**Product**
A handheld joint-replacement surgical robot: a tracked, powered hip reamer and an adjustable knee cutting guide, with navigation equipment on wheels.

**Who and why**
- A theatre integrator equips hospitals one by one with its own planning software. Surgeons want guided cuts but keep the tools in their hands.
- 60 systems a year. Cost aim: €45,000 each, with at most €50,000 of tooling in total.

**Must work with**
- Tracking camera: 470 x 86 x 100 mm, 1.9 kg, four M4 threads on 32 x 18 mm. It sees trackers 1.0 to 2.4 m away.
- Two 24-inch touch monitors up to 6 kg, VESA 100. The surgeon and a technician face each other.
- 230 V mains through an IEC C14 inlet, 450 W. Scans arrive by USB and network.
- Saw blade 1.27 mm, bone pins 3.2 mm.

**Navigation equipment**
- Passes a door 800 mm wide and 2,000 mm high. Whole system at most 160 kg.
- Camera lenses can stand at 1.5 m or higher.
- Worktop carries 15 kg. A spill must not reach live parts.
- Runs 10 minutes without mains.
- IEC 60601-1 stability: a 10° slope, and a push of 15% of the weight at 1.5 m.

**Hip reamer**
- 270 rpm free, 4.5 N m continuous, 12 N m peak, both directions. 200 N push along the shaft.
- 48 mm cutter, changed without tools, at least 300 mm ahead of the controlling finger.
- At most 2.5 kg. Ten minutes of cutting at 4.5 N m per charge.
- Stops if navigation withdraws permission or falls silent.

**Knee guide**
- Varus ±7°, slope ±8°, height ±7 mm in steps of 2 mm or finer.
- Takes a 50 N push from the saw.

**Hygiene**
- Whatever enters the sterile field is sterilised between cases. Hospitals have steam at 134 °C and peroxide plasma.
- Everything else is wiped with disinfectant.

---

**What the numbers ask**

The hard cases are 12 N m at a hand-held cutter, a camera at head height on a small base, and steam at 134 °C. Sixty systems a year with €50,000 of tooling rules out injection moulds: one for a worktop almost 700 mm wide would take most of that sum.

**Where the equipment stands**

1. **Two carts.** On a single cart, the touch screen has to be within arm's reach of the surgeon, while the camera needs at least 1.0 m to the trackers. One position can't serve both. A console carries screens, computer and power; a light cart carries the camera. One 7 mm cable with locking plugs joins them.

2. **Console: steel frame, plastic skin.** Four 25 mm square tubes stand between 6 mm plates. A 100 x 60 x 3 mm column rises to an 8 mm aluminium worktop plate. With 150 N at the side edge, the lever to the flange bolts is 278 mm: 42 N m, or 48 MPa if only the flange's depth less its two holes, 82 mm, carried it. At the front edge the lever is 388 mm, and the flange's width less its two holes, 132 mm, sees 41 MPa. Beside its windows the plate is narrower: a 25 mm strip, carrying the side load alone at 161 mm, would see 91 MPa, against a yield of about 240 MPa. Transformer and backup supply stand on the base plate, the computer on a shelf above.

3. **Screens.** The front monitor is fixed to the post. The rear one hangs on two 258 mm links with three upright pivots and a tilt. Drawn right out, the monitor's 6 kg at 626 mm give 37 N m, which alone is 92 MPa in the 16 mm pivot pin at its seat. Folded, the console is 695 mm wide.

**Keeping a high camera steady**

4. **Base and ballast.** The base spans 530 mm front to back. An 11 kg steel horseshoe (576 cm² x 2.5 cm) lies in the front legs and brings the centre of gravity about midway between the castor pairs. That leaves 230 mm to the rear stems and 208 mm once the wheels trail inward. At 1.5 m the cart tips backward at 208/1500 = 14% of its weight and sideways at 183/1500 = 12%, short of 15%. Before release the castors must move out until 0.15 x 1500 = 225 mm remain to every tipping line with the boom at its worst, which takes a larger casting and more floor beside the table.

5. **Cast base.** Milling it from solid would start from a block of 596 x 530 x 126 mm, or 107 kg of aluminium. Sand casting needs only a pattern and a core box, and it puts metal at the bolts.

6. **Mast.** The pole is 40 x 3 mm aluminium tube. A 50 N pull at the parked camera, 0.88 m above the pole's upper bush, gives 44 N m and 15 MPa. The pole turns ±150° on a hollow pin, so the camera's lead lies on the axis and only twists.

7. **Elbow.** In its parked position the camera gives 1.88 kg x 9.81 x 0.327 m = 6.0 N m. A gas spring of 200 N on a 31 mm lever returns 6.2 N m. Friction washers, set to 12 N m, hold the difference and the weight of the boom and the camera's mount. At the tilt pivot the camera needs 1.6 N m, and the washers are set to 3.4 N m.

**Torque in the surgeon's hands**

8. **Pistol grip.** An inline body 40 mm across would need 4.5/0.020 = 225 N of grip friction. A hand 75 mm below the shaft needs 60 N. The 12 N m peak still means 160 N, so a jammed cutter jolts the wrist of a surgeon who holds the grip alone. The second hand therefore has a side handle: 150 mm from the shaft, it takes the peak with 12/0.15 = 80 N. Only the nose has room for it. Two M5 screws, tightened to 3.5 N m, clamp it there with 7 kN, which holds 2 x 7000 x 0.1 x 0.0165 = 23 N m by friction. The nose is set with thread lock and tightened to 30 N m, so unscrewing it takes about 27 N m. The handle comes off for washing and fits on either side; it goes on the one away from the camera, where hand and forearm don't hide the markers.

9. **Motor and reducer.** Direct drive would need 45 times the torque of a motor that fits the barrel. A 0.1 N m motor at 16,200 rpm through 60:1 gives 270 rpm. It reaches 4.5 N m if the reducer is 75% efficient, and 12 N m from 0.28 N m at 71%. The reducer is rated at exactly 12 N m, so the driver limits the current. But at 75% efficiency 0.28 N m would give 12.6 N m, and a jam adds the rotor's momentum: both must be worked out before release, and a lower limit, a slip clutch or a stronger reducer chosen.

10. **Push and torque paths.** The 200 N passes from the shaft's shoulder into the spindle, through the front 12 x 21 mm bearing, then by a spacer and the rear bearing's outer ring into the nose, clear of the reducer. Two dogs at 8.5 mm radius drive the cutter: 706 N each at peak, about 124 MPa on the keyways of hardened 420.

11. **Changing tools.** A pull-back collar releases the shaft. The cutter goes over a cross bar and turns a quarter; a sprung lock then fills its keyways.

12. **Battery and permission.** Lithium cells don't stand steam, so the battery is separate and goes into peroxide plasma. A radio message sets the allowed speed; without it, a watchdog shuts the motor bridge off.

**A knee guide that stays where it is set**

13. **Screws, not clamps.** A clamped ball joint is quick, but tightening it shifts both angles. Two knobs on M6 x 1 threads move nuts, which swing the block through ball-ended levers, one axis each.

14. **Friction at both axes.** Springs press each pivot with 600 N, for an estimated 1.2 N m. That holds 32 N at the slot's end, 38 mm from the varus axis, which is less than the saw's 50 N. So the block is pinned to the bone before the cut.

15. **Height.** A three-tooth pawl fills notches 1 mm apart along a hardened stem.

**How each family is made**

- Pan, shoulder, neck, pedestal, skirt: vacuum-formed 3 mm ABS, which asks for draft and generous radii. Cabinet and column shells: flat ABS bent hot. These serve the tooling limit.
- Frame: sawn tube and laser-cut plate, welded and coated.
- Grips, keypad, column cap, battery case: nylon powder printing, with no tool.
- Arm links, boom, brackets, handpiece housing, side handle: milled aluminium.
- Spindle, drive shaft, cutter lock: turned 420, hardened and ground.
- Cutter dome: investment cast 420; its tooth faces are reamed and their backs ground.
- Guide: milled and turned stainless, open so that it can be flushed.
- Bought: camera, monitors, computer, power units, castors, motor, reducer, bearings, seals, gas spring.

**Cables**

- Mains runs from the inlet through isolation transformer, backup supply and system switch to the computer and a 12 V supply.
- Monitor leads climb inside neck and post; the rear one has a loop at each pivot.
- Motor leads have service loops, so the driver board slides out of the grip wired.

**Assembly and service**

1. Weld and coat the frame; fit skirt, castors and power units, then the shelf with the computer.
2. Lower the white shell; fit rear panel, door, shoulder and neck.
3. Add worktop, post, pedestal, arm and monitors.
4. Bolt ballast and castors to the cart base; add column, pole, boom, lead and camera.
5. Build motor, reducer and nose into the housing; add triggers, driver board, battery, tracker, side handle, shaft and cutter.
6. Assemble the guide and set both pivots to 1.2 N m.
7. Backup supply and computer come out at the rear after two screws each, the computer with the door off, the backup supply with the connector panel off too.

**Check against the brief**

The model doesn't have three changes yet: castors further apart on both carts, a faster motor winding with its current limit, and sterile covers for screen and aiming grip.

- Cost: not costed; parts and tooling must be priced before release. Formed covers, sand casting and printing serve it.
- Door: met as drawn, 695 mm wide folded, 1.72 m high parked; both carts' widths to be checked again with the castors further out.
- Mass: 130 kg estimated; to be weighed.
- Camera: its four M4 threads fit; height met, lenses at 1.67 m parked; the separate cart can be placed 1.0 to 2.4 m from the trackers.
- Monitors: VESA 100 and opposite facing met; the arm's strength and droop at 6 kg to be tested.
- Supply and data: 230 V, C14, USB and network fitted; 450 W to be measured.
- Worktop 15 kg: met in the worktop plate, up to 91 MPa with the load at mid-edge; the corners and the frame's stiffness below it to be tested.
- Backup: 24 V x 9 Ah = 216 Wh, 29 minutes at 450 W before losses. A lead battery gives about half of that at 19 A, so 10 minutes are close; to be tested with an aged battery, and a larger one fitted if it falls short.
- Spill: seals, hatch lip and drains fitted; to be tested.
- 10° slope: estimated to hold, as a centred weight may lie 183/tan 10° = 1.04 m high on the camera cart and 168/tan 10° = 0.95 m on the console; its height is to be worked out, and the slope to be tested.
- 15% push: missed. The camera cart tips at about 12%, less with its boom swung aside, and the console at an estimated 75 N with its rear monitor drawn out. Both carry the "no pushing" mark, which prevents no fall. The console needs the same 225 mm with its monitor out and the worktop's 15 kg at the edge on that side: castors further apart, and shorter arm links if the 800 mm door leaves too little room.
- Speed: 270 rpm both ways at the battery's nominal 14.4 V, but missed as it drains, with 244 rpm at 13 V. The motor needs a faster winding, and the driver a current limit to match. Torque: to be tested, as it rests on reducer efficiency.
- 200 N push: to be tested.
- Reach: met, 341 mm. Toolless change of the 48 mm cutter: met.
- Reamer mass: 2.3 kg estimated, 0.2 kg of it the side handle; to be weighed.
- Charge: 127 W/0.75/14.4 V = 11.8 A, so 2.6 Ah lasts 13 minutes; to be tested.
- Stop without permission: to be tested.
- Guide: met, ±8°, ±10°, ±8 mm in 1 mm steps; slot 1.4 mm, pin holes 3.3 mm.
- Saw push: to be tested with the block pinned; friction alone doesn't hold it.
- Sterilising: steam for reamer and guide to be tested; the battery takes plasma only. The carts' plastics are for wiping; the ABS must be tested for cracking under disinfectant. Screen and aiming grip need sterile covers where the surgeon touches them, which the model lacks.
- Known weak spot: the cutter dome is thin at its tooth edges. A chip could stay in the hip, so it must first run in hard test bone at 4.5 N m under the 200 N push, then stand a jam at 12 N m, and be thickened there if an edge breaks.

design.py (build123d, millimetres) builds the pieces and their assembly, and ends with product, the parts list, where each made piece names the folder of its shop programs. Its other words: bodies: what moves as one, the first standing still; joins: how the copies of a body hold; joints: a tree, each at 0 in the pose drawn; stops: copies that meet at the end of a range; loops: pins that close a linkage; couples: gears, screws, belts and cables; followers: pushed along until they touch; springs: their two ends; cables: drawn only; order: each copy with the way it comes from, and how far; show: about six seconds of the product at work; pushed: stays until it is moved on; bends: pressed aside as the other moves; limbs: a latch, tab or flap that bends as part of its piece; carries: the load of its use; yearly: how many are made in a year; spec: the ratings, loads, sizes and flows of such a product; drives: what moves each axis; tools: tool points with their payload; unit: two parts of one bought reducer or screw. Part 1 of 6:

FILE: design.py
"""Handheld joint-replacement robot: console, camera cart, tracked hip reamer and knee cutting guide."""

from functools import cache
from math import asin, atan2, cos, degrees, hypot, radians, sin, sqrt, tan

from build123d import *


UP, DOWN, LEFT, RIGHT, FRONT, BACK = (0, 0, 1), (0, 0, -1), (-1, 0, 0), (1, 0, 0), (0, -1, 0), (0, 1, 0)
ON_BASE = (Align.CENTER, Align.CENTER, Align.MIN)
PITCH = {2: 0.4, 2.5: 0.45, 3: 0.5, 4: 0.7, 5: 0.8, 6: 1, 8: 1.25, 10: 1.5, 12: 1.75}
CLEAR = {2: 2.4, 2.5: 2.9, 3: 3.4, 4: 4.5, 5: 5.5, 6: 6.6, 8: 9}
BUSH_D, BUSH_WALL, BUSH_L, BUSH_FLANGE = 19, 1.5, 5, 0.8  # nylon bushes where cables pass through metal
SKIN, TAPE_T = 3, 1  # wall of all ABS covers, and the foam tape under the worktop's skin
GASKET_T, GASKET_GAP = 2, 1.6  # the rubber under the neck, and the washers that limit its squeeze

# ---------------------------------------------------------------- sizes: castors and friction pivots
# Both carts are moved by their handles, and carry the marks "no pushing" and "no leaning" of IEC 60601-1; the labels are left off
WHEEL_D, WHEEL_W, WHEEL_GAP, CASTOR_TRAIL = 100, 17, 28, 22
# A pin stands in the seat and the eye turns on it between two phenolic washers; a screw in the pin sets their disc spring.
PIVOT_D, PIVOT_SINK, PIVOT_GRIP, PIVOT_FLATS, PIVOT_SCREW, PIVOT_THREAD = 16, 22, 20.5, 13, 10, 17
CROSS_PIN_Z = -11  # a spring pin through seat and pin carries the pull; the bond only fills the play
SPRING_PIN_D = 5  # nominal diameter: that of the drilled hole
SPRING_PIN_L = 40  # length
SPRING_PIN_WALL = 1  # wall thickness
SPRING_PIN_CHAMFER = 1  # length of the tapered ends
SPRING_PIN_SLOT = 0.6  # slot width, fitted
FRICTION_D, FRICTION_T, THRUST_D, THRUST_T = 40, 1.5, 30, 4
STIFF_DISC, LIGHT_DISC, MAST_DISC = (1.1, 1.21), (0.8, 1.15), (0.9, 1.4)  # thickness and height as set, from 1.55, 1.35 and 1.6 free: they hold 12, 3.4 and 3.4 N m
LEAD_WAY, MAST_THREAD, MAST_NUT_T = 8, 12, 6  # the mast's pin is hollow for the camera's lead, and a nut M12 x 1 sets its spring
THRUST_Z = PIVOT_GRIP + 2 * FRICTION_T
PIVOT_BUSH_D, PIVOT_BUSH_L, PIVOT_WELL, BARREL_D = 18, 20, 31, 44
STOP_R, STOP_D, STOP_L, STOP_IN, STOP_GROOVE_W, STOP_GROOVE_H = 16.5, 6, 20, 14, 6.4, 5  # stop pin in an arc groove

# ---------------------------------------------------------------- sizes: console
# Outlines run from the middle of the front, round the right side to the back: (straight, radius, angle).
CABINET_FRONT, CABINET_WAY = -285, [(0, 1100, 9), (4, 75, 75), (4, 2100, 12), (4, 60, 84)]
CASTOR_X, CASTOR_YS, CASTOR_H = 190, (-218, 196), 132
PLATE_T = 6
FLOOR_Z = CASTOR_H + PLATE_T
SKIRT_Z, SKIRT_DRAFT, SKIRT_R, SCOOP_D, SCOOP_Z, SCOOP_R = 29, 3, 60, 190, 110, 10
SKIRT_POSTS = [(x, y) for x in (-70, 70) for y in (-170, 150)]
SEAM_Z, SEAM_TILT, TRIM_H, TAB_H, TAB_YS = 671, 6, 8, 11, (-20, 135)
INSET_Z, INSET_W, INSET_H = 363, 334, 46
VENT_Z, VENT_D, VENT_PITCH, VENT_RISE, VENT_COLUMNS, VENT_ROWS = 160, 5.5, 12.8, 11, 27, 8
UPRIGHT, UPRIGHT_WALL, UPRIGHT_X, UPRIGHT_FRONT_Y, DECK_Z = 25, 2.5, 160, -215, 580
SHEET_T, DOOR_HALF, DOOR_Z = 1.5, 177.5, 240
DOOR_SCREW_ZS, PANEL_SCREW_ZS, FANS, FAN, FAN_PITCH = (265, 410, 555), (155, 223), [(-70, 480), (70, 480)], 120, 105
FILTER_FRAME_T, FILTER_MAT_T, FILTER_WALL, FILTER_BARB = 3.5, 5, 1.6, 0.5  # the fans blow in through mats on the door's outside, and the air leaves by the front vents
INLET_X, SOCKET_X, EARTH_X, PANEL_Z, PLUG_OUT = -55, 55, 0, 189, (24, 16)
SWITCH_X = -108  # the system switch, after the backup supply
ROTARY_CAM_SWITCH_A = 48  # front plate, square
ROTARY_CAM_SWITCH_PLATE = 5  # front plate thickness
ROTARY_CAM_SWITCH_E = 36  # fixing holes apart, both ways
ROTARY_CAM_SWITCH_SCREW = 4  # fixing screw
ROTARY_CAM_SWITCH_SCREW_L = 12  # fixing screw's length, for panels up to 3 mm
ROTARY_CAM_SWITCH_CENTRE = 10  # panel hole for the shaft
ROTARY_CAM_SWITCH_PANEL = 2  # panel thickness that it is drawn for
ROTARY_CAM_SWITCH_B = 43  # switch body, square
ROTARY_CAM_SWITCH_BASE = 18  # depth of the indexing part behind the panel
ROTARY_CAM_SWITCH_STAGE = 9.6  # depth of one contact stage
ROTARY_CAM_SWITCH_STAGES = 2  # stages, two contacts each
ROTARY_CAM_SWITCH_GRIP = 34  # knob's grip length
ROTARY_CAM_SWITCH_KNOB_D = 29  # knob's disc
ROTARY_CAM_SWITCH_KNOB_H = 20  # knob height above the plate
ROTARY_CAM_SWITCH_ANGLES = [0, 60]  # knob angles of the positions, clockwise from the top
SWITCH_ON = ROTARY_CAM_SWITCH_ANGLES[1]
HOOK_Z, HOOK_W, HOOK_T, HOOK_OUT, HOOK_BACK, HOOK_LIP, HOOK_SCREWS = 625, 40, 2, 58, 50, 26, [(-11, 39), (11, 39)]  # the link cable's spare length hangs on the door
LINK_D, COIL_D, COIL_TURNS, COIL_PITCH = 7, 320, 5, 8
SHELF_Z, SHELF_W, SHELF_LIP = 370, 400, 25
RIVET_NUT_D, RIVET_NUT_HEAD, CLINCH_D = 7, 1, 6.4  # M5 nuts in tube and sheet
BOND_GAP = 0.03  # the hole of a dowel pin that is set with retaining compound is that much over
DOWEL_GRIP, HARD_DOWEL_GRIP = 0.02, 0.01  # the hole of an m6 dowel that only its fit holds is that much under, reamed in aluminium or ground in hardened steel
PLATE_EARTH, SHELF_EARTH, DOOR_EARTH = (-45, 200), (-80, 200), (60, 300)
CLEAT, CLEAT_H, LOW_CLEAT_RUNS, HIGH_CLEAT_RUNS = 24, 20, (330, 570), (450,)  # runs along the wall from the front
# bought units, set forward against the monitor arm's overhang: width, depth, height, middle x and y
TRANSFORMER, BACKUP, COMPUTER, DC_SUPPLY = (150, 200, 110, -115, -80), (140, 300, 170, 70, -70), (230, 280, 130, -30, -25), (82, 99, 30, 135, 0)
UNIT_FOOT, UNIT_FOOT_T, DC_HOLES = 16, 2, [(x, y) for x in (-31, 31) for y in (-37, 37)]
TOE_D, TOE_NECK, TOE_H = 22, 10, 5  # backup supply and computer slide in from the door, under two toe buttons, and are screwed down at the back only
DATA_SOCKETS, DATA_D, CONSOLE_RADIO = [(92, 210), (127, 210), (110, 170)], 22, (50, 30, 12, 0, -211)  # two USB, one network; the radio stands under the plastic shoulder
SHOULDER_ROWS = [(0, 1, 1, 0), (35, 0.98, 0.982, 1), (70, 0.94, 0.948, 3), (105, 0.875, 0.9, 5), (140, 0.785, 0.835, 7), (175, 0.67, 0.755, 9), (195, 0.595, 0.7, 10)]  # height, width and depth as fractions, shift
DECK_RISE, DECK_TILT, CREASE_R, DECK_SEAM_W, DECK_SEAM_DEPTH = 160, 10, 8, 3, 1
NECK_W, NECK_D, NECK_Y, NECK_R, NECK_DRAFT, NECK_FOOT_R = 230, 330, 30, 30, 4, 8
COLUMN_W, COLUMN_D, COLUMN_WALL, COLUMN_Y = 100, 60, 3, 65
FLANGE_W, FLANGE_D, FLANGE_T, FLANGE_BOLTS = 150, 100, 10, [(x, COLUMN_Y + y) for x in (-63, 63) for y in (-35, 35)]
HATCH_W, HATCH_D, COLLAR_T, COLLAR_CABLE, COLLAR_SCREWS = 154, 112, 5, (-65, 60), [(-50, -50), (50, -50), (-88, 85), (88, 85)]
TOP_FRONT, TOP_WAY = -358, [(0, 1600, 8), (4, 125, 78), (4, 2800, 8), (4, 125, 86)]
TOP_Z, RIM_T, RIM_W, PAN_H, PAN_DRAFT, PAN_R = 975, 8, 9, 43, 12, 42
PAN_Z = TOP_Z - RIM_T - PAN_H
PAN_POSTS = [(x, y) for x in (-240, 240) for y in (-250, 150)]
TOP_SKIN_T, TRAY_X, TRAY_Y, TRAY_W, TRAY_L, TRAY_DEPTH = 6, 285, -95, 44, 190, 4
FASCIA_W, FASCIA_H, FASCIA_T = 272, 28, 3
PEDESTAL_W, PEDESTAL_H, PEDESTAL_REAR, PEDESTAL_FRONT, PEDESTAL_LEAN = 244, 136, 214, 5, 27
PEDESTAL_DRAFT, PEDESTAL_BROW_R, PEDESTAL_EDGE_R, PEDESTAL_FOOT_R, PEDESTAL_BRIM = 3, 40, 10, 22, 26
BUTTON_X, BUTTON_Y, BUTTON_PITCH, BUTTON_D = -85, -70, 26, 12
BUTTON_BOARD, BUTTON_SCREW_PITCH, BUTTON_POST_H, BUTTON_PLUG, BOARD_T = (110, 36), 100, 14, (41, 7), 1.6
KEYPAD, KEYPAD_LEDGE = (124, 50), 5  # lifts out of the worktop with its board
FILM_T, FILM_LAP, KEY_WELL_D, KEY_WELL_H = 0.2, 5, 22, 0.6  # a clear film closes the keys and the keypad's seam, and flexes over a well round each key
POST_SEAL_W, POST_SEAL_GRIP = 8, 0.3  # a rubber collar closes the pedestal round the post
PAN_VENT_D, PAN_VENTS = 8, [(side * x, y) for side in (-1, 1) for x, y in ((320, -145), (275, -300), (60, -330))]  # in the curve of the pan's underside
HATCH_LIP_W, HATCH_LIP_H, DRAIN_D, DRAINS = 8, 6, 6, [(-275, -50), (275, -50)]  # what seeps into the pan stays out of the neck and drips off beside the cabinet
POST_W, POST_D, POST_WALL, POST_Y, POST_TOP, POST_FOOT_T = 70, 40, 3, 135, 1380, 8
BAR_Y, BAR_Z, BAR_HALF, BAR_H, BAR_T, BAR_R, BAR_BOLT_X, GRIP_X, GRIP_WALL = 318, 984, 243, 40, 20, 4, 60, 112, 3
MONITOR_W, MONITOR_H, MONITOR_T, MONITOR_RIM, MONITOR_LIP, SCREEN_ROOM, MONITOR_Y, MONITOR_Z = 550, 335, 45, 18, 4, 1.2, 17, 1332
VESA, VESA_T, MOUNT_PITCH = 100, 6, 40  # VESA MIS-D 100, M4
ARM_BASE_X, ARM_BASE_Y, ARM_BASE_Z, ARM_BASE_T = 78, 192, 1240, 14
LINK_L, LINK_RISE, LINK_H, LINK_WALL, LINK_SWING = 258, 28, 55, 4, 90
LINK_ANGLES, REAR_FACING = (175, -3), 90  # the links' and the rear screen's headings from +x
LINK_STOPS, LINK_CROSS, LINK_CLIP_X = (-90, 12), -45, 129  # the cross pin passes between the stop pins' holes
KNUCKLE_L, KNUCKLE_H, KNUCKLE_W, PAN_SWING = 46, 42, 44, 90
TILT_REACH, TILT_PLATE_T, MONITOR_TILT, MONITOR_DROP = 26, 10, (-15, 15), 26

# ---------------------------------------------------------------- sizes: camera cart, about its pole
CART_X, CART_Y, CART_TURN = -248, 675, 8
CART_CASTOR_H, CART_CASTORS = 106, [(-262, -372), (262, -372), (-158, 88), (158, 88)]
BASE_TOP, BASE_WALL = 232, 7
# height, back y, back half width, waist x and y, toe x and y
BASE_ROWS = [(CART_CASTOR_H, 124, 186, 262, -110, 304, -406), (127, 118, 167, 232, -100, 297, -401), (148, 111, 147, 199, -88, 274, -378), (169, 104, 126, 165, -72, 230, -322),
             (190, 97, 106, 132, -54, 176, -250), (211, 90, 86, 100, -33, 122, -170), (BASE_TOP, 84, 66, 69, -10, 68, -88)]
CROTCH, CROTCH_DRAFT, CROTCH_EDGE_R = [(0, -118, 110), (156, -236, 200), (256, -460)], 2, 9
# The ballast is a horseshoe in the front legs: it brings the cart's weight midway between the axles.
BALLAST_T, BALLAST_Z, BALLAST_THREAD, BALLAST_HOLE, BALLAST_BOLTS = 25, 105, 18, 10, [(-95, -112), (95, -112), (-200, -240), (200, -240)]
BALLAST = [(0, -101, 110), (162, -222, 200), (222, -346, 8), (264, -346, 8), (204, -82, 15)]
STALK_FRONT, STALK_WAY, STALK_BACK_HALF = -80, [(24, 38, 90), (84, 38, 90)], 20
CORE_W, CORE_D, CORE_WALL, CORE_FOOT_T, CORE_TOP = 60, 80, 4, 8, 792
CORE_BOLTS, CORE_RIB_Z, CORE_RIB_T = [(x, y) for x in (-43, 43) for y in (-42, 42)], 760, 4
SEAT_Z, SEAT_SCREW_Y, HEAD_BLOCK_IN, POLE_BUSH_D, POLE_BUSH_L = 620, 24, 24, 46, 30
TUBE_PLAY = 1.6  # for the raw tube's tolerance and weld bead: the blocks are screwed to one wall, and set screws close the gap at the other
STRIP_W, STRIP_ZS, LIGHT_W, LIGHT_ZS = 40, (290, 796), 7, (420, 700)
LIGHT_BOARD, LIGHT_POST_H, LIGHT_POST_XS, LIGHT_PLUG_X = (300, 20), 30, (-145, 0, 145), -12
CART_SOCKET_Z, BACK_SCREW_ZS = 290, (340, 740)
HANDLE_Z, HANDLE_TILT, HANDLE_T, HANDLE_REAR, HANDLE_HALF, HANDLE_BAND, HANDLE_GRIP = 835, 21, 24, 262, 88, 12, 14
HANDLE_SCREWS, CAP_H = [(x, y) for x in (-25, 25) for y in (-31, 31)], 36
POLE_D, POLE_WALL, ELBOW_Z, ELBOW_NECK, ELBOW_SHOULDER, SPIGOT_L, MAST_SWING = 40, 3, 1572, 48, 24, 35, 150
BOOM_L, BOOM_ANGLE, BOOM_RANGE, BOOM_W, BOOM_H, BOOM_CHEEK, BOOM_WEB = 228, 31, (0, 60), 40, 42, 6, 3
BOOM_PAD_H, ELBOW_SLOT = 26, 8.6
ELBOW_PLAY, THRUST_SLEEVE_D, THRUST_SLEEVE_OUT = 0.5, 23, 2.5  # the fork is that much wider than lug and washers
GAS_L, GAS_STROKE = 145, 40
GAS_FOOT, GAS_HEAD, GAS_PIN_D = (9, -34), (115.5, -6), 6  # forward and up from the elbow; the head along the boom
CAMERA_L, CAMERA_H, CAMERA_END_H, CAMERA_D, CAMERA_END_D, CAMERA_BOW, CAMERA_RISE, LENS_X = 470, 86, 62, 100, 40, 22, 22, 200
CAMERA_TILT, CAMERA_SCREWS = (-15, 60), [(x, z) for x in (-16, 16) for z in (30, 48)]
AIM_D, AIM_DROP, AIM_L, AIM_LEAN = 26, 42, 102, 22
AIM_PIN_D, AIM_PIN_L, AIM_PIN_IN, AIM_PIN_PITCH = 6, 40, 16, 12

# ---------------------------------------------------------------- sizes: reamer, x along its shaft from the back
REAMER_X, REAMER_Y, REAMER_TURN = 470, -300, -15
CASE_D, CASE_XS, CASE_THREAD, CASE_THREAD_L, CASE_MOUTH, CASE_MOUTH_L, PILOT_L = 40, (8, 122), 33, 13, 34, 6, 3  # M33 x 1 behind a pilot bore at both ends
STATOR_D, STATOR_STOP_D, STATOR_XS, MAGNET_D, MAGNET_XS, ROTOR_D = 30, 28, (25, 66), 15, (28, 62), 5
REDUCER_D, REDUCER_XS, REDUCER_RATIO, SHIELD_X, SHIELD_RIM_X, ROTOR_BEARING_XS, LOCK_SCREW_X = 32, (77, 111), 60, 72, 75, (15, 72), 88
NOSE_D, NOSE_END, FLUTES, FLUTE_D, FLUTE_L, NOSE_RING_XS, SPINDLE_BEARING_XS, SEAL_L = 33, 176, 8, 8, 32, (166,), (115, 160), 6
# The second hand's grip stands 150 from the shaft, on a split clamp that fits the nose either way round.
SIDE_XS, SIDE_CLAMP_D, SIDE_LUG, SIDE_LUG_ZS, SIDE_GAP, SIDE_SCREW_Y, SIDE_ARM_D, SIDE_GRIP_D, SIDE_GRIP_YS = (128.5, 143.5), 41, 31, (-16, 8), 0.6, 24, 12, 26, (100, 200)
SPINDLE_D, DRIVE_D, DRIVE_FLATS, DRIVE_X = 12, 10, 7, 103
# Pull-back chuck: two balls hold the shank, a slot across the face drives the shaft's flats.
CHUCK_D, CHUCK_END, CHUCK_SLOT_X, CHUCK_FLOOR, CHUCK_FLATS, COLLAR_D, CHUCK_COLLAR_XS, CHUCK_TRAVEL = 16, 200, 196, 176, 10.4, 21, (178, 196.5), 5
SHANK_D, BALL_D, BALL_X, BALL_R, CHUCK_RING_X, CHUCK_RING_WIRE = 10, 4, 188.5, 6, 192.5, 1.6
SHAFT_D, SLEEVE_D, SLEEVE_BORE, SLEEVE_XS = 13, 17, 13.4, (200.5, 369.5)
# Bayonet: the cutter goes over a cross bar and turns a quarter; the sprung lock's two dogs then fill its keyways and drive it.
LOCK_SEAT_XS, LOCK_SHAFT_D, LOCK_D, LOCK_TRAVEL, HEAD_X, CUTTER_X = (370, 410), 14, 20, 3.2, 434, 438
CUTTER_PILOT, CROSS_BAR_L, DOG_W, DOG_DS = 10, 18, 4, (15, 19)
BAYONET_PLAY = 0.3  # under the cross bar, for a back plate of sheet as rolled
LOCK_SEAT_GRIP = 0.05  # the seat goes on hot, and stays tight in the steriliser
BACK_PLATE_T, CUTTER_D, CUTTER_WALL, CUTTER_SKIRT = 3, 48, 1.5, 5  # 48 over the teeth
# The teeth climb one spiral, in degrees from the pole; they crowd toward the rim, and each track overlaps the next.
TOOTH_COUNT, TOOTH_SPAN, TOOTH_CROWDING, TOOTH_TURN, TOOTH_START = 20, (4, 87), 0.8, 222, 240
TOOTH_H, TOOTH_R, TOOTH_HOLE, TOOTH_LEAN, TOOTH_EDGE, TOOTH_RELIEF, TOOTH_STOCK = 0.6, 3.3, 4.5, 35, 1, 10, 0.35  # each tooth is as wide as its hole; its edge lies 1 behind the cast crest
GRIP_W, GRIP_R, GRIP_RAKE, GRIP_FOOT_X, GRIP_FOOT_Z, GRIP_HALF, GRIP_BORE, GRIP_BORE_L, WIRE_X = 30, 9, 10, 66.5, -118, 20.5, 24, 92, 70.5
GRIP_SEAM_W, GRIP_SEAM_DEPTH, GRIP_NOTCH_Z = 1, 0.3, -80
TRIGGER_FACE, TRIGGER_ZS, TRIGGER_D, TRIGGER_BORE_L, TRIGGER_TRAVEL, TRIGGER_STEM, TRIGGER_PIN_X = 118, (-30, -46), 8, 21, 3, 14, 109
SAFETY_D, SAFETY_X, SAFETY_TRAVEL, SAFETY_PIN_Y, SAFETY_PIN_L = 10, 111.2, 5, 8.5, 12  # cross bolt that blocks both triggers
# The lead-in for the bolt's O-ring (ISO 3601-2) lies at the foot of a counterbore, so that it runs all round under the grip's rounded front.
SAFETY_MOUTH_D, SAFETY_MOUTH_L, SAFETY_LEAD_ANGLE, SAFETY_LEAD_R = 11, 3.5, 20, 2
RECEPTACLE_XS, RECEPTACLE_T, RECEPTACLE_SCREWS, POST_GAP = (41, 91), 12, 16.5, 6.2
# Two blades hang side by side in the receptacle; each runs up a slit of its own in the battery's rail, into a clip that lies below the rail's top.
CONTACT_X, CONTACT_Y, CONTACT_D, CONTACT_L, BLADE_L, BLADE_T, BLADE_H, BLADE_SINK = 68.5, 4, 3.5, 8.5, 9, 1.5, 5.2, 0.6
CLIP_AT, CLIP_T, CLIP_H, CLIP_W, CLIP_BEND_R, CLIP_LEAN, CLIP_FLARE, CLIP_LIP, CLIP_SINK, CLIP_ROOM_L, BLADE_SLIT = 60.5, 0.5, 4, 4, 1, 5, 25, 1, 1, 12.3, 2.3
RADIO, RADIO_Y, RADIO_SINK = (10, 3, 11), 8.5, 4.5  # its aerial stands in the plastic, below the metal of the grip
GRIP_SEAL_D, GRIP_SEAL_W, GRIP_SEAL_DEPTH = 26.5, 2, 1.15  # groove of the O-ring that closes the grip's bore
RAIL_W, RAIL_NECK, RAIL_T, RAIL_XS, RAIL_PLAY, RAIL_NOSE_R, RAIL_LEAD = 23, 17, 3, (58, 87.5), 0.25, 6, 1.2
DRIVER_BOARD, DRIVER_FROM, DRIVER_SCREW_AT, DRIVER_SCREW_PITCH = (86, 22), 4, 4, 12
BATTERY_PADS, PHASE_PADS, HALL_PLUG, RADIO_PLUG, WIRE_HOLE = [(-27, 6), (-27, -6)], [(-8 + 11.6 * k, -0.3) for k in range(3)], (38.6, -3.6), (22.6, 5.8), 2.15
BATTERY_X, BATTERY_L, BATTERY_W, BATTERY_H, BATTERY_WALL, BATTERY_LID, PACK = 60, 72, 58, 60, 2, 4, (67, 38, 42)
TRACKER_D, TRACKER_WALL, TRACKER_FLANGES, TRACKER_SLOT_X, TRACKER_PIN_X, TRACKER_PIN_D = 48, 3, [(0, 28, 64), (94, 116, 60)], 50, 36, 3  # flanges: from, to, across flats
TRACKER_STUD_L, TRACKER_STUD_IN, TRACKER_TAPPED = 16, 5.4, 6.5  # a knurled nut on this stud frees the tracker for washing after each case
# Flange, angle from the top, x, and shift up the facet: on each side the markers are 48 or more apart, and no two distances are within 5 of each other.
MARKERS = [(0, 45, 21, 0), (0, 135, 21, 0), (0, -45, 11, 0), (0, -135, 11, 0), (1, 45, 110, 0), (1, -45, 110, 0), (1, 135, 104, 6), (1, -135, 104, 6)]
MARKER_D, STUD_H, STUD_IN, STUD_TOP, STUD_RELIEF = 11.5, 2, 6, 7.5, 1.5  # M3 at both ends

# ---------------------------------------------------------------- sizes: knee guide, about the middle of its body's top
GUIDE_X, GUIDE_Y = 560, -560
GUIDE_W, GUIDE_D, GUIDE_H, GUIDE_R, GUIDE_PAD_X, GUIDE_PAD_H, KNOB_X, KNOB_Z = 63, 28, 25, 7, -6, 8, 18.5, -17
LUG_W, LUG_D, VARUS_Z, VARUS_SWING, SLOPE_Z, SLOPE_SWING = 11, 6, 8.5, 8, 9, 10
CRADLE_W, CRADLE_D, CRADLE_ZS, BLOCK_W, BLOCK_D, BLOCK_ZS, BRIDGE_Z = 62, 18, (3.6, 13.5), 80, 22, (4.5, 22.5), 15.5
CRADLE_GROOVE_XS, CRADLE_GROOVE_W, CRADLE_GROOVE_DEPTH, CRADLE_PANEL_X, CRADLE_PANEL_T = (15.5, 19, 22.5), 2, 1, -4, 1
SAW_Z, SAW_SLOT, SAW_W, SAW_DISC, BONE_PIN = 19.5, 1.4, 76, 100, 3.2  # for a 1.27 mm blade and 3.2 mm pins
BLOCK_PIN_X, BLOCK_PIN_Z, BLOCK_RIB_R, CRADLE_NOTCH_Z = 10, 12.2, 2.6, 7.6  # once set, the block is pinned to the bone for the saw, 5 under the cut
# Both axes are friction pivots: a locked screw and two nested disc springs press the eye between two PEEK washers with 600 N. That holds 1.2 N m, so the block doesn't move in the drive's play.
TRUNNION_D, TRUNNION_HEAD, TRUNNION_SHANK, TRUNNION_L, TRUNNION_THREAD, TRUNNION_PITCH = 5, (7, 3), 9.8, 15, 4, 0.5
DRAG_D, DRAG_T, DRAG_DISC, LEG_WEB = 10, 1, (0.5, 0.56), 3  # thickness and height as set, from 0.75 free; the left leg's thickness between its washers
# Each captive knob moves a nut from front to back; a slot in the nut holds a ball from both sides, so the block is driven both ways.
KNOB_D, KNOB_T, KNOB_NECK, KNOB_JOURNAL, KNOB_THREAD, KNOB_PITCH, KNOB_TIP, KNOB_PIN_Y = 22, 5, 2, 8, 6, 1, 4, -11.7
NUT_W, NUT_L, NUT_ZS, NUT_R, NUT_SLOT_Z, VARUS_SLANT = 14, 12, (-23, -2.5), 3.2, -12.5, 30
LEVER_BALL, LEVER_BALL_Z, PUSH_D = 6, -6.5, 4
LEVER_D, LEVER_NECK, LEVER_TAPER, LEVER_TOP, LEVER_BOSS = 5, 3.5, (7, 11), 17, 9  # the slope lever stands in a boss of the block; its neck clears the nut
STEM_W, STEM_T, STEM_Y, STEM_ZS, STEM_HOLE_ZS, DEPTH_TRAVEL = 8, 5, 6.9, (-82, -11), (-30, -77), 8
NOTCH_PITCH, NOTCH_W, NOTCH_DEPTH, PAWL_TEETH, PAWL_H = 1, 0.5, 0.7, (-2, 0, 2), 5.2  # straight-sided rack, and the pawl that fills three of its notches
SLIDER_W, SLIDER_H, SLIDER_Z, SLIDER_COVER_T, CATCH_RECESS, CATCH_TRAVEL, CATCH_PIN_D = 44, 27, -52, 2, 2.5, 2, 3


# ---------------------------------------------------------------- helpers
def sind(a):
    return sin(radians(a))


def cosd(a):
    return cos(radians(a))


def tand(a):
    return tan(radians(a))


def polar(r, a):
    return r * cosd(a), r * sind(a)


def facing(point, way, x_dir=None):
    """A place at point whose z axis looks that way."""
    return Plane(point, x_dir=x_dir, z_dir=way).location


def along(front, way, run, inset=0):
    """x, y and heading of an outline, after that run along it; a negative run goes to the left."""
    x, y, heading, left = 0, front + inset, 0, abs(run)
    for straight, radius, angle in [*way, (left, 1, 0)]:
        step = min(straight, left)
        x, y, left, r = x + step * cosd(heading), y + step * sind(heading), left - step, radius - inset
        turn = min(angle, degrees(left / r)) if angle else 0
        x, y = x + r * (sind(heading + turn) - sind(heading)), y + r * (cosd(heading) - cosd(heading + turn))
        heading, left = heading + turn, max(left - r * radians(turn), 0)
    return (x, y, heading) if run >= 0 else (-x, y, -heading)


def marks(way, inset=0):
    """The runs at which each arc of an outline begins and ends."""
    out, run = [], 0
    for straight, radius, angle in way:
        out.append((run + straight, run := run + straight + (radius - inset) * radians(angle)))
    return out


def plan(front, way, inset=0):
    """The closed outline, both halves."""
    arcs = marks(way, inset)
    spans = [(-b, -a) for a, b in arcs[::-1]] + arcs
    if not way[0][0]:
        spans[len(arcs) - 1:len(arcs) + 1] = [(-arcs[0][1], arcs[0][1])]
    point = lambda run: along(front, way, run, inset)[:2]
    with BuildSketch() as sketch:
        with BuildLine():
            for (a, b), (c, _) in zip(spans, spans[1:] + spans[:1]):
                ThreePointArc(point(a), point((a + b) / 2), point(b))
                Line(point(b), point(c))
        make_face()
    return sketch.sketch.face()


def rounded(corners, inset=0):
    """A polygon of (x, y) or (x, y, radius) corners; one that runs anticlockwise may be inset."""
    points, ends = [Vector(*c[:2]) for c in corners], []
    for k, corner in enumerate(corners):
        p, r = points[k], corner[2] if len(corner) > 2 else 0
        a, b = (points[k - 1] - p).normalized(), (points[(k + 1) % len(points)] - p).normalized()
        half, inward = a.get_angle(b) / 2, inset if b.cross(a).Z > 0 else -inset
        if inset:
            p, r = p + (a + b).normalized() * inward / sind(half), r and r - inward
        ends.append((p + a * r / tand(half), p + (a + b).normalized() * (r / sind(half) - r), p + b * r / tand(half)) if r else (p, None, p))
    with BuildSketch() as sketch:
        with BuildLine():
            for (start, middle, end), (onward, _, _) in zip(ends, ends[1:] + ends[:1]):
                if middle is not None:
                    ThreePointArc(start, middle, end)
                Line(end, onward)
        make_face()
    face = sketch.sketch.face()
    return face if face.normal_at().Z > 0 else -face


def both_sides(right):
    """Corners of a symmetric polygon, from those of its right half."""
    return [*right, *((-c[0], *c[1:]) for c in right[::-1] if c[0])]


def oblong(w, d, r=0, x=0, y=0):
    return rounded([(x + i * w / 2, y + j * d / 2, r) for i, j in ((-1, -1), (1, -1), (1, 1), (-1, 1))])


def prism(face, start, end, plane=Plane.XY, mode=Mode.ADD):
    """Extrudes a flat outline from start to end along the plane's normal."""
    return extrude(plane.offset(start) * face, amount=end - start, dir=plane.z_dir, mode=mode)


def block(x0, x1, y0, y1, z0, z1, mode=Mode.ADD):
    with Locations(((x0 + x1) / 2, (y0 + y1) / 2, (z0 + z1) / 2)):
        Box(abs(x1 - x0), abs(y1 - y0), abs(z1 - z0), mode=mode)


def boss(d, length, points, way=UP, mode=Mode.ADD):
    with Locations(*[facing(p, way) for p in points]):
        Cylinder(d / 2, length, align=ON_BASE, mode=mode)


def drill(d, depth, points, way=DOWN):
    boss(d, depth, points, way, Mode.SUBTRACT)


def tap(d, depth, points, way=DOWN):
    """A blind thread, with its core hole two pitches deeper."""
    drill(d, depth, points, way)
    drill(d - PITCH[d], depth + 2 * PITCH[d], points, way)


def countersink(d, depth, points, way=DOWN):
    """A clearance hole for an ISO 10642 screw of size d."""
    drill(CLEAR[d], depth, points, way)
    with Locations(*[facing(p, way) for p in points]):
        Cone(1.12 * d, 0, 1.12 * d, align=ON_BASE, mode=Mode.SUBTRACT)


def at_z(points, z):
    return [(x, y, z) for x, y in points]


def square(pitch):
    return [(a * pitch / 2, b * pitch / 2) for a in (-1, 1) for b in (-1, 1)]


def turned(profile, mode=Mode.ADD):
    """Revolves (diameter, z) points about the z axis."""
    return revolve(Plane.XZ * rounded([(d / 2, *rest) for d, *rest in profile]), Axis.Z, mode=mode)


def make_ring(outer, inner, length):
    with BuildPart() as ring:
        Cylinder(outer / 2, length, align=ON_BASE)
        drill(inner, length, [(0, 0, 0)], UP)
    return ring.part


def make_box_tube(w, d, wall, length):
    with BuildPart() as tube:
        prism(oblong(w, d, 1.5 * wall), 0, length)
        prism(oblong(w - 2 * wall, d - 2 * wall, 0.5 * wall), 0, length, mode=Mode.SUBTRACT)
    return tube.part


def wall_band(front, way, inset, thickness, z0, z1):
    """An upright wall that follows an outline."""
    with BuildPart() as band:
        prism(plan(front, way, inset), z0, z1)
        prism(plan(front, way, inset + thickness), z0, z1, mode=Mode.SUBTRACT)
    return band.part


def tub(front, way, depth, draft, radius, inset=0, above=0):
    """A drafted tub that hangs below z = 0, or the room inside it."""
    with BuildPart() as body:
        extrude(Pos(0, 0, above) * plan(front, way, inset / cosd(draft) - above * tand(draft)), amount=-(depth - inset + above), taper=draft)
        fillet(body.faces().sort_by(Axis.Z)[0].edges(), radius - inset)
    return body.part


def stop_groove(place, start, end, depth=STOP_GROOVE_H):
    """The arc in which a stop pin runs from start to end."""
    slack = degrees((STOP_GROOVE_W - STOP_D) / 2 / STOP_R)
    with BuildSketch() as slot:
        with BuildLine(mode=Mode.PRIVATE) as path:
            CenterArc((0, 0), STOP_R, start + slack, end - start - 2 * slack)
        SlotArc(path.wire(), STOP_GROOVE_W)
    prism(slot.sketch.face(), 0, depth, Plane(place), Mode.SUBTRACT)


def pivot_seat(place, *stop_angles):
    """The side of a friction pivot that holds its pins; place lies on its face, z outward."""
    face = Plane(place)
    drill(PIVOT_D, PIVOT_SINK, [face.origin], -face.z_dir)
    drill(STOP_D + BOND_GAP, STOP_IN, [face.from_local_coords(polar(STOP_R, a)) for a in stop_angles], -face.z_dir)


def cross_pin(place, angle):
    """The middle of a pivot's cross pin, z along it."""
    return place * Rot(0, 0, angle) * facing((0, 0, CROSS_PIN_Z), RIGHT, UP)


def cross_hole(place, angle):
    with Locations(cross_pin(place, angle)):
        Cylinder(SPRING_PIN_D / 2, 2 * BARREL_D, mode=Mode.SUBTRACT)


def pivot_eye(place, length, start, end):
    """The bored side of a friction pivot; place lies on its face, z inward."""
    face = Plane(place)
    drill(PIVOT_BUSH_D, length, [face.origin], face.z_dir)
    if length > PIVOT_GRIP:
        drill(PIVOT_WELL, length - PIVOT_GRIP, [face.offset(PIVOT_GRIP).origin], face.z_dir)
    stop_groove(place, start, end)


# ---------------------------------------------------------------- standard parts
@cache
def make_screw(kind, d, length):
    """ISO 4762 "cap", ISO 7380 "button", ISO 10642 "sunk", ISO 7045 "pan" or ISO 4026 "set"."""
    dome = (1.9 if d < 6 else 1.75) * d
    head = {"cap": [(1.5 * d + 1, 0), (1.5 * d + 1, 0.9 * d), (1.3 * d + 1, d), (0, d)], "button": [(dome, 0), (dome, 0.1 * d), (1.5 * d, 0.38 * d), (0.8 * d, 0.55 * d), (0, 0.55 * d)],
            "pan": [(2 * d, 0), (2 * d, 0.4 * d), (1.2 * d, 0.8 * d), (0, 0.8 * d)], "sunk": [(2.24 * d, 0), (0, 0)], "set": [(0, 0)]}[kind]
    with BuildPart() as screw:
        turned([(0, -length), (0.8 * d, -length), (d, 0.1 * d - length), (d, -0.62 * d if kind == "sunk" else 0), *head])
        with BuildSketch(Plane.XY.offset(head[-1][1])):
            RegularPolygon((0.4 if kind == "cap" else 0.27) * d, 6, major_radius=False)
        extrude(amount=-0.4 * d, mode=Mode.SUBTRACT)
    return screw.part


@cache
def make_dowel(d, length):
    with BuildPart() as pin:
        Cylinder(d / 2, length, align=ON_BASE)
        chamfer(pin.edges().filter_by(GeomType.CIRCLE), 0.1 * d)
    return pin.part


@cache
def make_hexagon(across, length, bore):
    """A nut or a hexagon standoff, tapped through."""
    with BuildPart() as nut:
        with BuildSketch():
            RegularPolygon(across / 2, 6, major_radius=False)
            Circle(bore / 2, mode=Mode.SUBTRACT)
        extrude(amount=length)
    return nut.part


def make_lock_nut(across, hexagon, height, d):
    """ISO 10511, with its nylon ring."""
    with BuildPart() as nut:
        add(make_hexagon(across, hexagon, d))
        turned([(d, hexagon), (0.94 * across, hexagon), (0.8 * across, height), (d, height)])
    return nut.part


def make_rivet_nut():
    """Its head bears on z = 0; the collar that folds behind the wall is left out."""
    with BuildPart() as nut:
        turned([(5, -12), (RIVET_NUT_D - 0.8, -12), (RIVET_NUT_D, -11.6), (RIVET_NUT_D, 0), (10, 0), (10, RIVET_NUT_HEAD), (5.6, RIVET_NUT_HEAD), (5.6, -6.5), (5, -6.5)])
    return nut.part


def make_clinch_nut():
    with BuildPart() as nut:
        turned([(5, -0.9), (CLINCH_D, -0.9), (CLINCH_D, 0), (8.7, 0), (8.7, 2), (5, 2)])
    return nut.part


@cache
def make_standoff(across, length, d, stud):
    """A male-female standoff; its stud points down from z = 0."""
    with BuildPart() as post:
        with BuildSketch():
            RegularPolygon(across / 2, 6, major_radius=False)
        extrude(amount=length)
        boss(d, stud, [(0, 0, 0)], DOWN)
        drill(d, min(2.5 * d, length - 0.5), [(0, 0, length)])
    return post.part


def make_cable_bush(d):
    """Its flange bears on z = 0."""
    bore = d - 2 * BUSH_WALL
    with BuildPart() as bush:
        turned([(bore, -BUSH_L), (d - 1, -BUSH_L), (d, 1 - BUSH_L), (d, 0), (d + 3, 0), (d + 3, BUSH_FLANGE), (bore, BUSH_FLANGE)])
    return bush.part


PIN_D, PIN_TOP = PIVOT_D - 0.04, THRUST_Z + THRUST_T - 1
PIVOT_PIN = [(0, -PIVOT_SINK), (PIN_D - 1.6, -PIVOT_SINK), (PIN_D, 0.8 - PIVOT_SINK), (PIN_D, PIN_TOP - 0.8), (PIN_D - 1.6, PIN_TOP), (0, PIN_TOP)]


def flats(across, start, end):
    for side in (-1, 1):
        block(side * across / 2, side * across, -across, across, start, end, Mode.SUBTRACT)


def make_pivot_pin():
    with BuildPart() as pin:
        turned(PIVOT_PIN)
        flats(PIVOT_FLATS, THRUST_Z - 1, PIN_TOP)
        tap(PIVOT_SCREW, PIVOT_THREAD, [(0, 0, PIN_TOP)])
        cross_hole(Location(), 0)
    return pin.part


def make_spring_pin_pin():
    with BuildPart() as pin:
        with Locations((0, 0, -SPRING_PIN_L / 2)):
            Cylinder(SPRING_PIN_D / 2, SPRING_PIN_L)
            chamfer(pin.edges().filter_by(GeomType.CIRCLE), SPRING_PIN_CHAMFER, 0.5 * SPRING_PIN_WALL)
            Cylinder(SPRING_PIN_D / 2 - SPRING_PIN_WALL, SPRING_PIN_L, mode=Mode.SUBTRACT)
        with Locations((0, -SPRING_PIN_D / 2, -SPRING_PIN_L / 2)):
            Box(SPRING_PIN_SLOT, SPRING_PIN_D, SPRING_PIN_L, mode=Mode.SUBTRACT)
    return pin.part


MAST_PIN_END = THRUST_Z + THRUST_T + MAST_NUT_T + 3
MAST_PIN = [(LEAD_WAY, -PIVOT_SINK), *PIVOT_PIN[1:-1], (MAST_THREAD - 1.4, PIN_TOP), (MAST_THREAD - 1.4, PIN_TOP + 1.5), (MAST_THREAD, PIN_TOP + 1.5), (MAST_THREAD, MAST_PIN_END - 0.7), (MAST_THREAD - 1.4, MAST_PIN_END),
            (LEAD_WAY + 1, MAST_PIN_END), (LEAD_WAY, MAST_PIN_END - 0.5)]


def make_mast_pin():
    with BuildPart() as pin:
        turned(MAST_PIN)
        flats(PIVOT_FLATS, THRUST_Z - 1, PIN_TOP)
    return pin.part


def make_disc_spring(thickness, height, outer=20, bore=10.2):
    with BuildPart() as disc:
        turned([(outer, 0), (outer, thickness), (bore, height), (bore, height - thickness)])
    return disc.part


def make_friction_washer():
    """Its notch keys it on the stop pin."""
    with BuildPart() as washer:
        add(make_ring(FRICTION_D, PIVOT_D + 0.4, FRICTION_T))
        prism(oblong(2 * STOP_D, STOP_GROOVE_W, 3, STOP_R + STOP_D - STOP_GROOVE_W / 2), 0, FRICTION_T, mode=Mode.SUBTRACT)
    return washer.part


def make_thrust_pad():
    return make_ring(THRUST_D, PIVOT_D + 0.4, FRICTION_T)


def make_keyed_washer():
    """Sits on the pin's flats, so that the eye can't turn the screw."""
    with BuildPart() as washer:
        Cylinder(THRUST_D / 2, THRUST_T, align=ON_BASE)
        with BuildSketch():
            Circle(PIVOT_D / 2 + 0.2)
            Rectangle(PIVOT_FLATS + 0.3, THRUST_D, mode=Mode.INTERSECT)
        extrude(amount=THRUST_T, mode=Mode.SUBTRACT)
    return washer.part


def make_cable_clip():
    """Its pad sticks on z = 0; the cable runs along x."""
    with BuildPart() as clip:
        prism(oblong(19, 19, 2), 0, 1.5)
        block(-5, 5, -4, 4, 1.5, 8.5)
        block(-5, 5, -2.7, 2.7, 1.5, 7.2, Mode.SUBTRACT)
        block(-5, 5, -1.5, 1.5, 7.2, 8.5, Mode.SUBTRACT)
    return clip.part


def make_castor_stem(height, thread):
    with BuildPart() as stem:
        boss(11.9, 24, [(0, 0, height - 28)])
        with BuildSketch(Plane.XY.offset(height - 4)):
            RegularPolygon(11, 6, major_radius=False)
        extrude(amount=4)
        boss(12, thread, [(0, 0, height)])
    return stem.part


def make_castor_hood(height, pedal):
    with BuildPart() as hood:
        boss(WHEEL_D - 10, WHEEL_GAP - 1, [(0.5 - WHEEL_GAP / 2, CASTOR_TRAIL, WHEEL_D / 2)], RIGHT)
        prism(oblong(WHEEL_GAP - 1, 44, 12, 0, -2), WHEEL_D / 2, height - 4.1)
        if pedal:
            prism(oblong(WHEEL_GAP + 2 * WHEEL_W, 12, 4, 0, CASTOR_TRAIL + WHEEL_D / 2 + 7), 46, 54)
            block(-8, 8, CASTOR_TRAIL + 30, CASTOR_TRAIL + WHEEL_D / 2 + 4, 46, 54)
        drill(12, 24, [(0, 0, height - 4.1)])
        drill(10.1, WHEEL_GAP, [(-WHEEL_GAP / 2, CASTOR_TRAIL, WHEEL_D / 2)], RIGHT)
    return hood.part


def make_castor_pedal():
    with BuildPart() as pedal:
        prism(rounded([(-10, 14, 2), (-30, 20, 3), (-34, 40, 3), (-14, 42)]), -10, 10, Plane.YZ)
        boss(WHEEL_D - 10, WHEEL_GAP, [(-WHEEL_GAP / 2, CASTOR_TRAIL, WHEEL_D / 2)], RIGHT, Mode.SUBTRACT)
    return pedal.part


def make_castor_wheels(recess):
    inner, outer = WHEEL_GAP / 2, WHEEL_GAP / 2 + WHEEL_W
    half = [(10, inner), (WHEEL_D, inner, 4), (WHEEL_D, outer, 5), (recess, outer), (recess, outer - 2), (30, outer - 2), (28, outer - 3), (0, outer - 3)]
    with BuildPart() as wheels:
        turned([(d, -z, *r) for d, z, *r in half[::-1]] + half)
    return wheels.part


def make_castor_cap():
    with BuildPart() as cap:
        turned([(0, 0), (83.8, 0), (83.8, 2), (70, 3.5), (0, 4.5)])
    return cap.part


# ---------------------------------------------------------------- console: frame
def cabinet(run, inset=0):
    return along(CABINET_FRONT, CABINET_WAY, run, inset)


REAR_Y = cabinet(marks(CABINET_WAY)[-1][1])[1]
UPRIGHT_REAR_Y = REAR_Y - SHEET_T - RIVET_NUT_HEAD - UPRIGHT / 2
UPRIGHTS = [(x, y) for y in (UPRIGHT_FRONT_Y, UPRIGHT_REAR_Y) for x in (-UPRIGHT_X, UPRIGHT_X)]
CASTORS = [(x, y) for y in CASTOR_YS for x in (-CASTOR_X, CASTOR_X)]
SEAM = Plane((0, 0, SEAM_Z), x_dir=RIGHT, z_dir=(0, -sind(SEAM_TILT), cosd(SEAM_TILT)))
DECK = Plane(SEAM.offset(DECK_RISE).origin, x_dir=RIGHT, z_dir=(0, -sind(DECK_TILT), cosd(DECK_TILT)))
SHELF_SCREW_Z = SHELF_Z - SHELF_LIP + 9


def cleat_places(runs, z):
    points = [cabinet(side * run, SKIN) for run in runs for side in (-1, 1)]
    return [Pos(x, y, z) * Rot(0, 0, heading) * Pos(0, CLEAT / 2 + 0.1, 0) for x, y, heading in points]


def unit_feet(unit):
    w, d, _, x, y = unit
    return [(x + i * (w / 2 - 15), y + j * (d + UNIT_FOOT) / 2) for i in (-1, 1) for j in (-1, 1)]


def slide_in(unit):
    """Where the two toe buttons and the two rear screws of a unit stand."""
    feet = unit_feet(unit)
    return [(x, y - (UNIT_FOOT + TOE_NECK) / 2 - 0.2) for x, y in feet[::2]], feet[1::2]


(BACKUP_TOES, BACKUP_SCREWS), (COMPUTER_TOES, COMPUTER_SCREWS) = slide_in(BACKUP), slide_in(COMPUTER)
UNIT_THREADS, SHELF_NUTS = unit_feet(TRANSFORMER) + BACKUP_TOES + BACKUP_SCREWS, COMPUTER_TOES + COMPUTER_SCREWS
TOE_BUTTON = [(CLEAR[5], 0), (TOE_NECK, 0), (TOE_NECK, UNIT_FOOT_T + 0.1), (TOE_D - 6, UNIT_FOOT_T + 0.1), (TOE_D, UNIT_FOOT_T + 1.2), (TOE_D, TOE_H), (CLEAR[5], TOE_H)]


def make_toe_button():
    with BuildPart() as toe:
        turned(TOE_BUTTON)
    return toe.part

def make_base_plate():
    with BuildPart() as plate:
        prism(plan(CABINET_FRONT, CABINET_WAY, SKIN + 1), 0, PLATE_T)
        drill(12.5, PLATE_T, at_z(CASTORS, PLATE_T))
        cleats = [(p.position.X, p.position.Y) for p in cleat_places(LOW_CLEAT_RUNS, 0)]
        drill(5, PLATE_T, at_z(SKIRT_POSTS + cleats + UNIT_THREADS, PLATE_T))
        drill(CLEAR[6], PLATE_T, [(*PLATE_EARTH, PLATE_T)])
        drill(6, PLATE_T, at_z(UPRIGHTS, PLATE_T))  # vents of the welded tubes
    return plate.part


def make_upright():
    with BuildPart() as tube:
        add(make_box_tube(UPRIGHT, UPRIGHT, UPRIGHT_WALL, DECK_Z - FLOOR_Z))
        drill(RIVET_NUT_D, UPRIGHT_WALL, [(0, UPRIGHT / 2, z - FLOOR_Z) for z in DOOR_SCREW_ZS + PANEL_SCREW_ZS], FRONT)
        drill(RIVET_NUT_D, UPRIGHT_WALL, [(0, -UPRIGHT / 2, SHELF_SCREW_Z - FLOOR_Z)], BACK)
    return tube.part


def make_deck():
    ear = cleat_places(HIGH_CLEAT_RUNS, 0)[1].position
    half, front, rear = UPRIGHT_X + 25, UPRIGHT_FRONT_Y - 22, UPRIGHT_REAR_Y + UPRIGHT / 2
    with BuildPart() as plate:
        prism(rounded(both_sides([(half, front, 15), (half, ear.Y - 20, 10), (ear.X + 10, ear.Y - 20, 5), (ear.X + 10, ear.Y + 20, 5), (half, ear.Y + 20, 10), (half, rear - 6, 3), (DOOR_HALF, rear - 6), (DOOR_HALF - 3, rear)])), 0, PLATE_T)
        prism(oblong(170, 140, 20, 0, -115), 0, PLATE_T, mode=Mode.SUBTRACT)
        prism(oblong(COLUMN_W - 30, COLUMN_D - 24, 10, 0, COLUMN_Y), 0, PLATE_T, mode=Mode.SUBTRACT)
        drill(5, PLATE_T, [(x, ear.Y, PLATE_T) for x in (-ear.X, ear.X)])
    return plate.part


NECK_COLUMN_L = TOP_Z - RIM_T - FLANGE_T - DECK_Z - PLATE_T


def make_neck_column():
    return make_box_tube(COLUMN_W, COLUMN_D, COLUMN_WALL, NECK_COLUMN_L)


def make_neck_flange():
    with BuildPart() as plate:
        prism(oblong(FLANGE_W, FLANGE_D, 10, 0, COLUMN_Y), 0, FLANGE_T)
        prism(oblong(COLUMN_W - 30, COLUMN_D - 24, 10, 0, COLUMN_Y), 0, FLANGE_T, mode=Mode.SUBTRACT)
        drill(8, FLANGE_T, at_z(FLANGE_BOLTS, FLANGE_T))
    return plate.part


def on_deck(y, depth):
    """Where the upright line through y crosses a plane that lies that far under the shoulder's deck, in the deck's y."""
    return (y - DECK.origin.Y - depth * sind(DECK_TILT)) / cosd(DECK_TILT)


def make_neck_collar():
    """Welded round the column at the slope of the shoulder's deck."""
    with BuildPart() as plate:
        prism(rounded(both_sides([(62, COLLAR_SCREWS[0][1] - 12, 10), (COLLAR_SCREWS[3][0] + 12, COLLAR_SCREWS[3][1], 30), (70, 130, 10)])), 0, COLLAR_T)
        prism(oblong(COLUMN_W + 0.4, COLUMN_D / cosd(DECK_TILT) + COLLAR_T * tand(DECK_TILT) + 0.4, COLUMN_WALL, 0, on_deck(COLUMN_Y, SKIN + COLLAR_T / 2)), 0, COLLAR_T, mode=Mode.SUBTRACT)
        drill(5, COLLAR_T, at_z(COLLAR_SCREWS, COLLAR_T))
        drill(BUSH_D, COLLAR_T, [(*COLLAR_CABLE, COLLAR_T)])
    return plate.part


SHELF_YS = (UPRIGHT_FRONT_Y + UPRIGHT / 2 + RIVET_NUT_HEAD, UPRIGHT_REAR_Y - UPRIGHT / 2 - RIVET_NUT_HEAD)
DC_SCREWS = [(DC_SUPPLY[3] + x, DC_SUPPLY[4] + y) for x, y in DC_HOLES]
SHELF_CABLE_HOLE = (0, 190, 50)  # x, y, diameter


def make_shelf():
    (y0, y1), t = SHELF_YS, SHEET_T
    with BuildPart() as shelf:
        prism(rounded([(y0, -SHELF_LIP), (y0, 0, 2 * t), (y1, 0, 2 * t), (y1, -SHELF_LIP), (y1 - t, -SHELF_LIP), (y1 - t, -t, t), (y0 + t, -t, t), (y0 + t, -SHELF_LIP)]), -SHELF_W / 2, SHELF_W / 2, Plane.YZ)
        drill(CLINCH_D, t, at_z(SHELF_NUTS, 0))
        drill(CLEAR[3], t, at_z(DC_SCREWS, 0))
        drill(CLEAR[6], t, [(*SHELF_EARTH, 0)])
        drill(SHELF_CABLE_HOLE[2], t, [(*SHELF_CABLE_HOLE[:2], 0)])
        drill(CLEAR[5], y1 - y0, [(x, y0, SHELF_SCREW_Z - SHELF_Z) for x in (-UPRIGHT_X, UPRIGHT_X)], BACK)
    return shelf.part


def make_unit(unit):
    """A bought box with a mounting foot at each end."""
    w, d, h, x, y = unit
    with BuildPart() as box:
        prism(oblong(w, d, 5), 0, h)
        block(-w / 2 + 5, w / 2 - 5, -d / 2 - UNIT_FOOT, d / 2 + UNIT_FOOT, 0, UNIT_FOOT_T)
        drill(CLEAR[5], UNIT_FOOT_T, [(a - x, b - y, 0) for a, b in unit_feet(unit)], UP)
        with Locations(facing((0, -d / 2, h / 2), FRONT, RIGHT)):
            with GridLocations(10, 0, int(w / 14), 1):
                Box(4, h * 0.6, 4, mode=Mode.SUBTRACT)
    return box.part


def make_dc_supply():
    """Its terminals look toward +y."""
    w, d, h, _, _ = DC_SUPPLY
    with BuildPart() as supply:
        Box(w, d, h, align=ON_BASE)
        block(-w / 2, -11, d / 2 - 17, d / 2, 1.5, h, Mode.SUBTRACT)
        with Locations((0, -8.5, h)):
            with GridLocations(8, 8, 8, 8):
                Cylinder(2.5, 2, mode=Mode.SUBTRACT)
        drill(3, 3, at_z(DC_HOLES, 0), UP)
    return supply.part


FAN_SCREWS = [(x + a, z + b) for x, z in FANS for a, b in square(FAN_PITCH)]


def make_rear_door():
    """Flat in x and z, seen from inside."""
    top = SEAM_Z + REAR_Y * tand(SEAM_TILT) - 1.5
    with BuildPart() as door:
        with BuildSketch():
            add(oblong(2 * DOOR_HALF, top - DOOR_Z, 2, 0, (top + DOOR_Z) / 2))
            with Locations(*[(x, z) for x in (-UPRIGHT_X, UPRIGHT_X) for z in DOOR_SCREW_ZS]):
                Circle(CLEAR[5] / 2 + 0.25, mode=Mode.SUBTRACT)
            with Locations(DOOR_EARTH):
                Circle(CLEAR[6] / 2, mode=Mode.SUBTRACT)
            with Locations(*FAN_SCREWS, *[(x, HOOK_Z + z) for x, z in HOOK_SCREWS]):
                Circle(CLEAR[4] / 2, mode=Mode.SUBTRACT)
            for rise in range(-48, 49, 8):
                with Locations(*[(x, z + rise) for x, z in FANS]):
                    SlotOverall(round(2 * sqrt(56**2 - rise**2)), 5, mode=Mode.SUBTRACT)
        extrude(amount=SHEET_T)
    return door.part


def make_cable_hook():
    """Its back lies on z = 0, its floor on y = 0."""
    t = HOOK_T
    with BuildPart() as hook:
        prism(rounded([(HOOK_BACK, 0), (0, 0, 2 * t), (0, HOOK_OUT, 2 * t), (HOOK_LIP, HOOK_OUT), (HOOK_LIP, HOOK_OUT - t), (t, HOOK_OUT - t, t), (t, t, t), (HOOK_BACK, t)]), -HOOK_W / 2, HOOK_W / 2, Plane.YZ)
        fillet([e for e in hook.edges().filter_by(Axis.Z) if e.center().Y > HOOK_LIP - 1], 3 * t)
        drill(CLEAR[4], t, at_z(HOOK_SCREWS, t))
    return hook.part


def make_connector_panel():
    with BuildPart() as panel:
        with BuildSketch():
            add(oblong(2 * DOOR_HALF, DOOR_Z - FLOOR_Z - 2, 2, 0, (DOOR_Z + FLOOR_Z) / 2))
            with Locations(*[(x, z) for x in (-UPRIGHT_X, UPRIGHT_X) for z in PANEL_SCREW_ZS]):
                Circle(CLEAR[5] / 2 + 0.25, mode=Mode.SUBTRACT)
            with Locations((INLET_X, PANEL_Z)):  # IEC 60320 C14 inlet
                RectangleRounded(27.5, 47.5, 1, mode=Mode.SUBTRACT)
                with GridLocations(40, 0, 2, 1):
                    Circle(CLEAR[3] / 2, mode=Mode.SUBTRACT)
            with Locations((SOCKET_X, PANEL_Z)):
                Circle(8.1, mode=Mode.SUBTRACT)
            with Locations(*DATA_SOCKETS):
                Circle(DATA_D / 2 + 0.1, mode=Mode.SUBTRACT)
            with Locations((EARTH_X, PANEL_Z)):
                Circle(CLEAR[6] / 2, mode=Mode.SUBTRACT)
            with Locations((SWITCH_X, PANEL_Z)):
                Circle(ROTARY_CAM_SWITCH_CENTRE / 2, mode=Mode.SUBTRACT)
                with Locations(*square(ROTARY_CAM_SWITCH_E)):
                    Circle(CLEAR[4] / 2, mode=Mode.SUBTRACT)
        extrude(amount=SHEET_T)
    return panel.part


def make_inlet():
    with BuildPart() as inlet:
        prism(oblong(31, 51.5, 2), 0, 3)
        prism(oblong(50, 12, 5), 0, 3)
        prism(oblong(27, 47, 2), -30, 0)
        prism(oblong(23, 16, 2, 0, -13), -13, 3, mode=Mode.SUBTRACT)
        prism(oblong(19, 12, 1, 0, 16), 3, 7)
        countersink(3, 3, [(x, 0, 3) for x in (-20, 20)])
    return inlet.part


def make_rotary_cam_switch_plate():
    with BuildPart() as plate:
        with Locations((0, 0, ROTARY_CAM_SWITCH_PLATE / 2)):
            Box(ROTARY_CAM_SWITCH_A, ROTARY_CAM_SWITCH_A, ROTARY_CAM_SWITCH_PLATE)
        fillet(plate.edges().filter_by(Axis.Z), 3)
        fillet(plate.edges().group_by(Axis.Z)[-1], 1)
        with Locations((0, 0, ROTARY_CAM_SWITCH_PLATE)):
            Cylinder(ROTARY_CAM_SWITCH_KNOB_D / 2 + 0.5, 3, mode=Mode.SUBTRACT)  # the knob's seat
            for a in ROTARY_CAM_SWITCH_ANGLES:  # a mark for each position
                with Locations(Location((0, 0, 0), (0, 0, -a))):
                    with Locations((0, ROTARY_CAM_SWITCH_KNOB_D / 2 + 2.8, 0)):
                        Box(1, 3, 0.8, mode=Mode.SUBTRACT)
        Cylinder(ROTARY_CAM_SWITCH_CENTRE / 2 - 1, 4 * ROTARY_CAM_SWITCH_PLATE, mode=Mode.SUBTRACT)
        with GridLocations(ROTARY_CAM_SWITCH_E, ROTARY_CAM_SWITCH_E, 2, 2):
            Cylinder(ROTARY_CAM_SWITCH_SCREW / 2 + 0.1, 4 * ROTARY_CAM_SWITCH_PLATE, mode=Mode.SUBTRACT)
            with Locations((0, 0, ROTARY_CAM_SWITCH_PLATE)):
                Cylinder(ROTARY_CAM_SWITCH_SCREW + 0.1, 5, mode=Mode.SUBTRACT)
    return plate.part
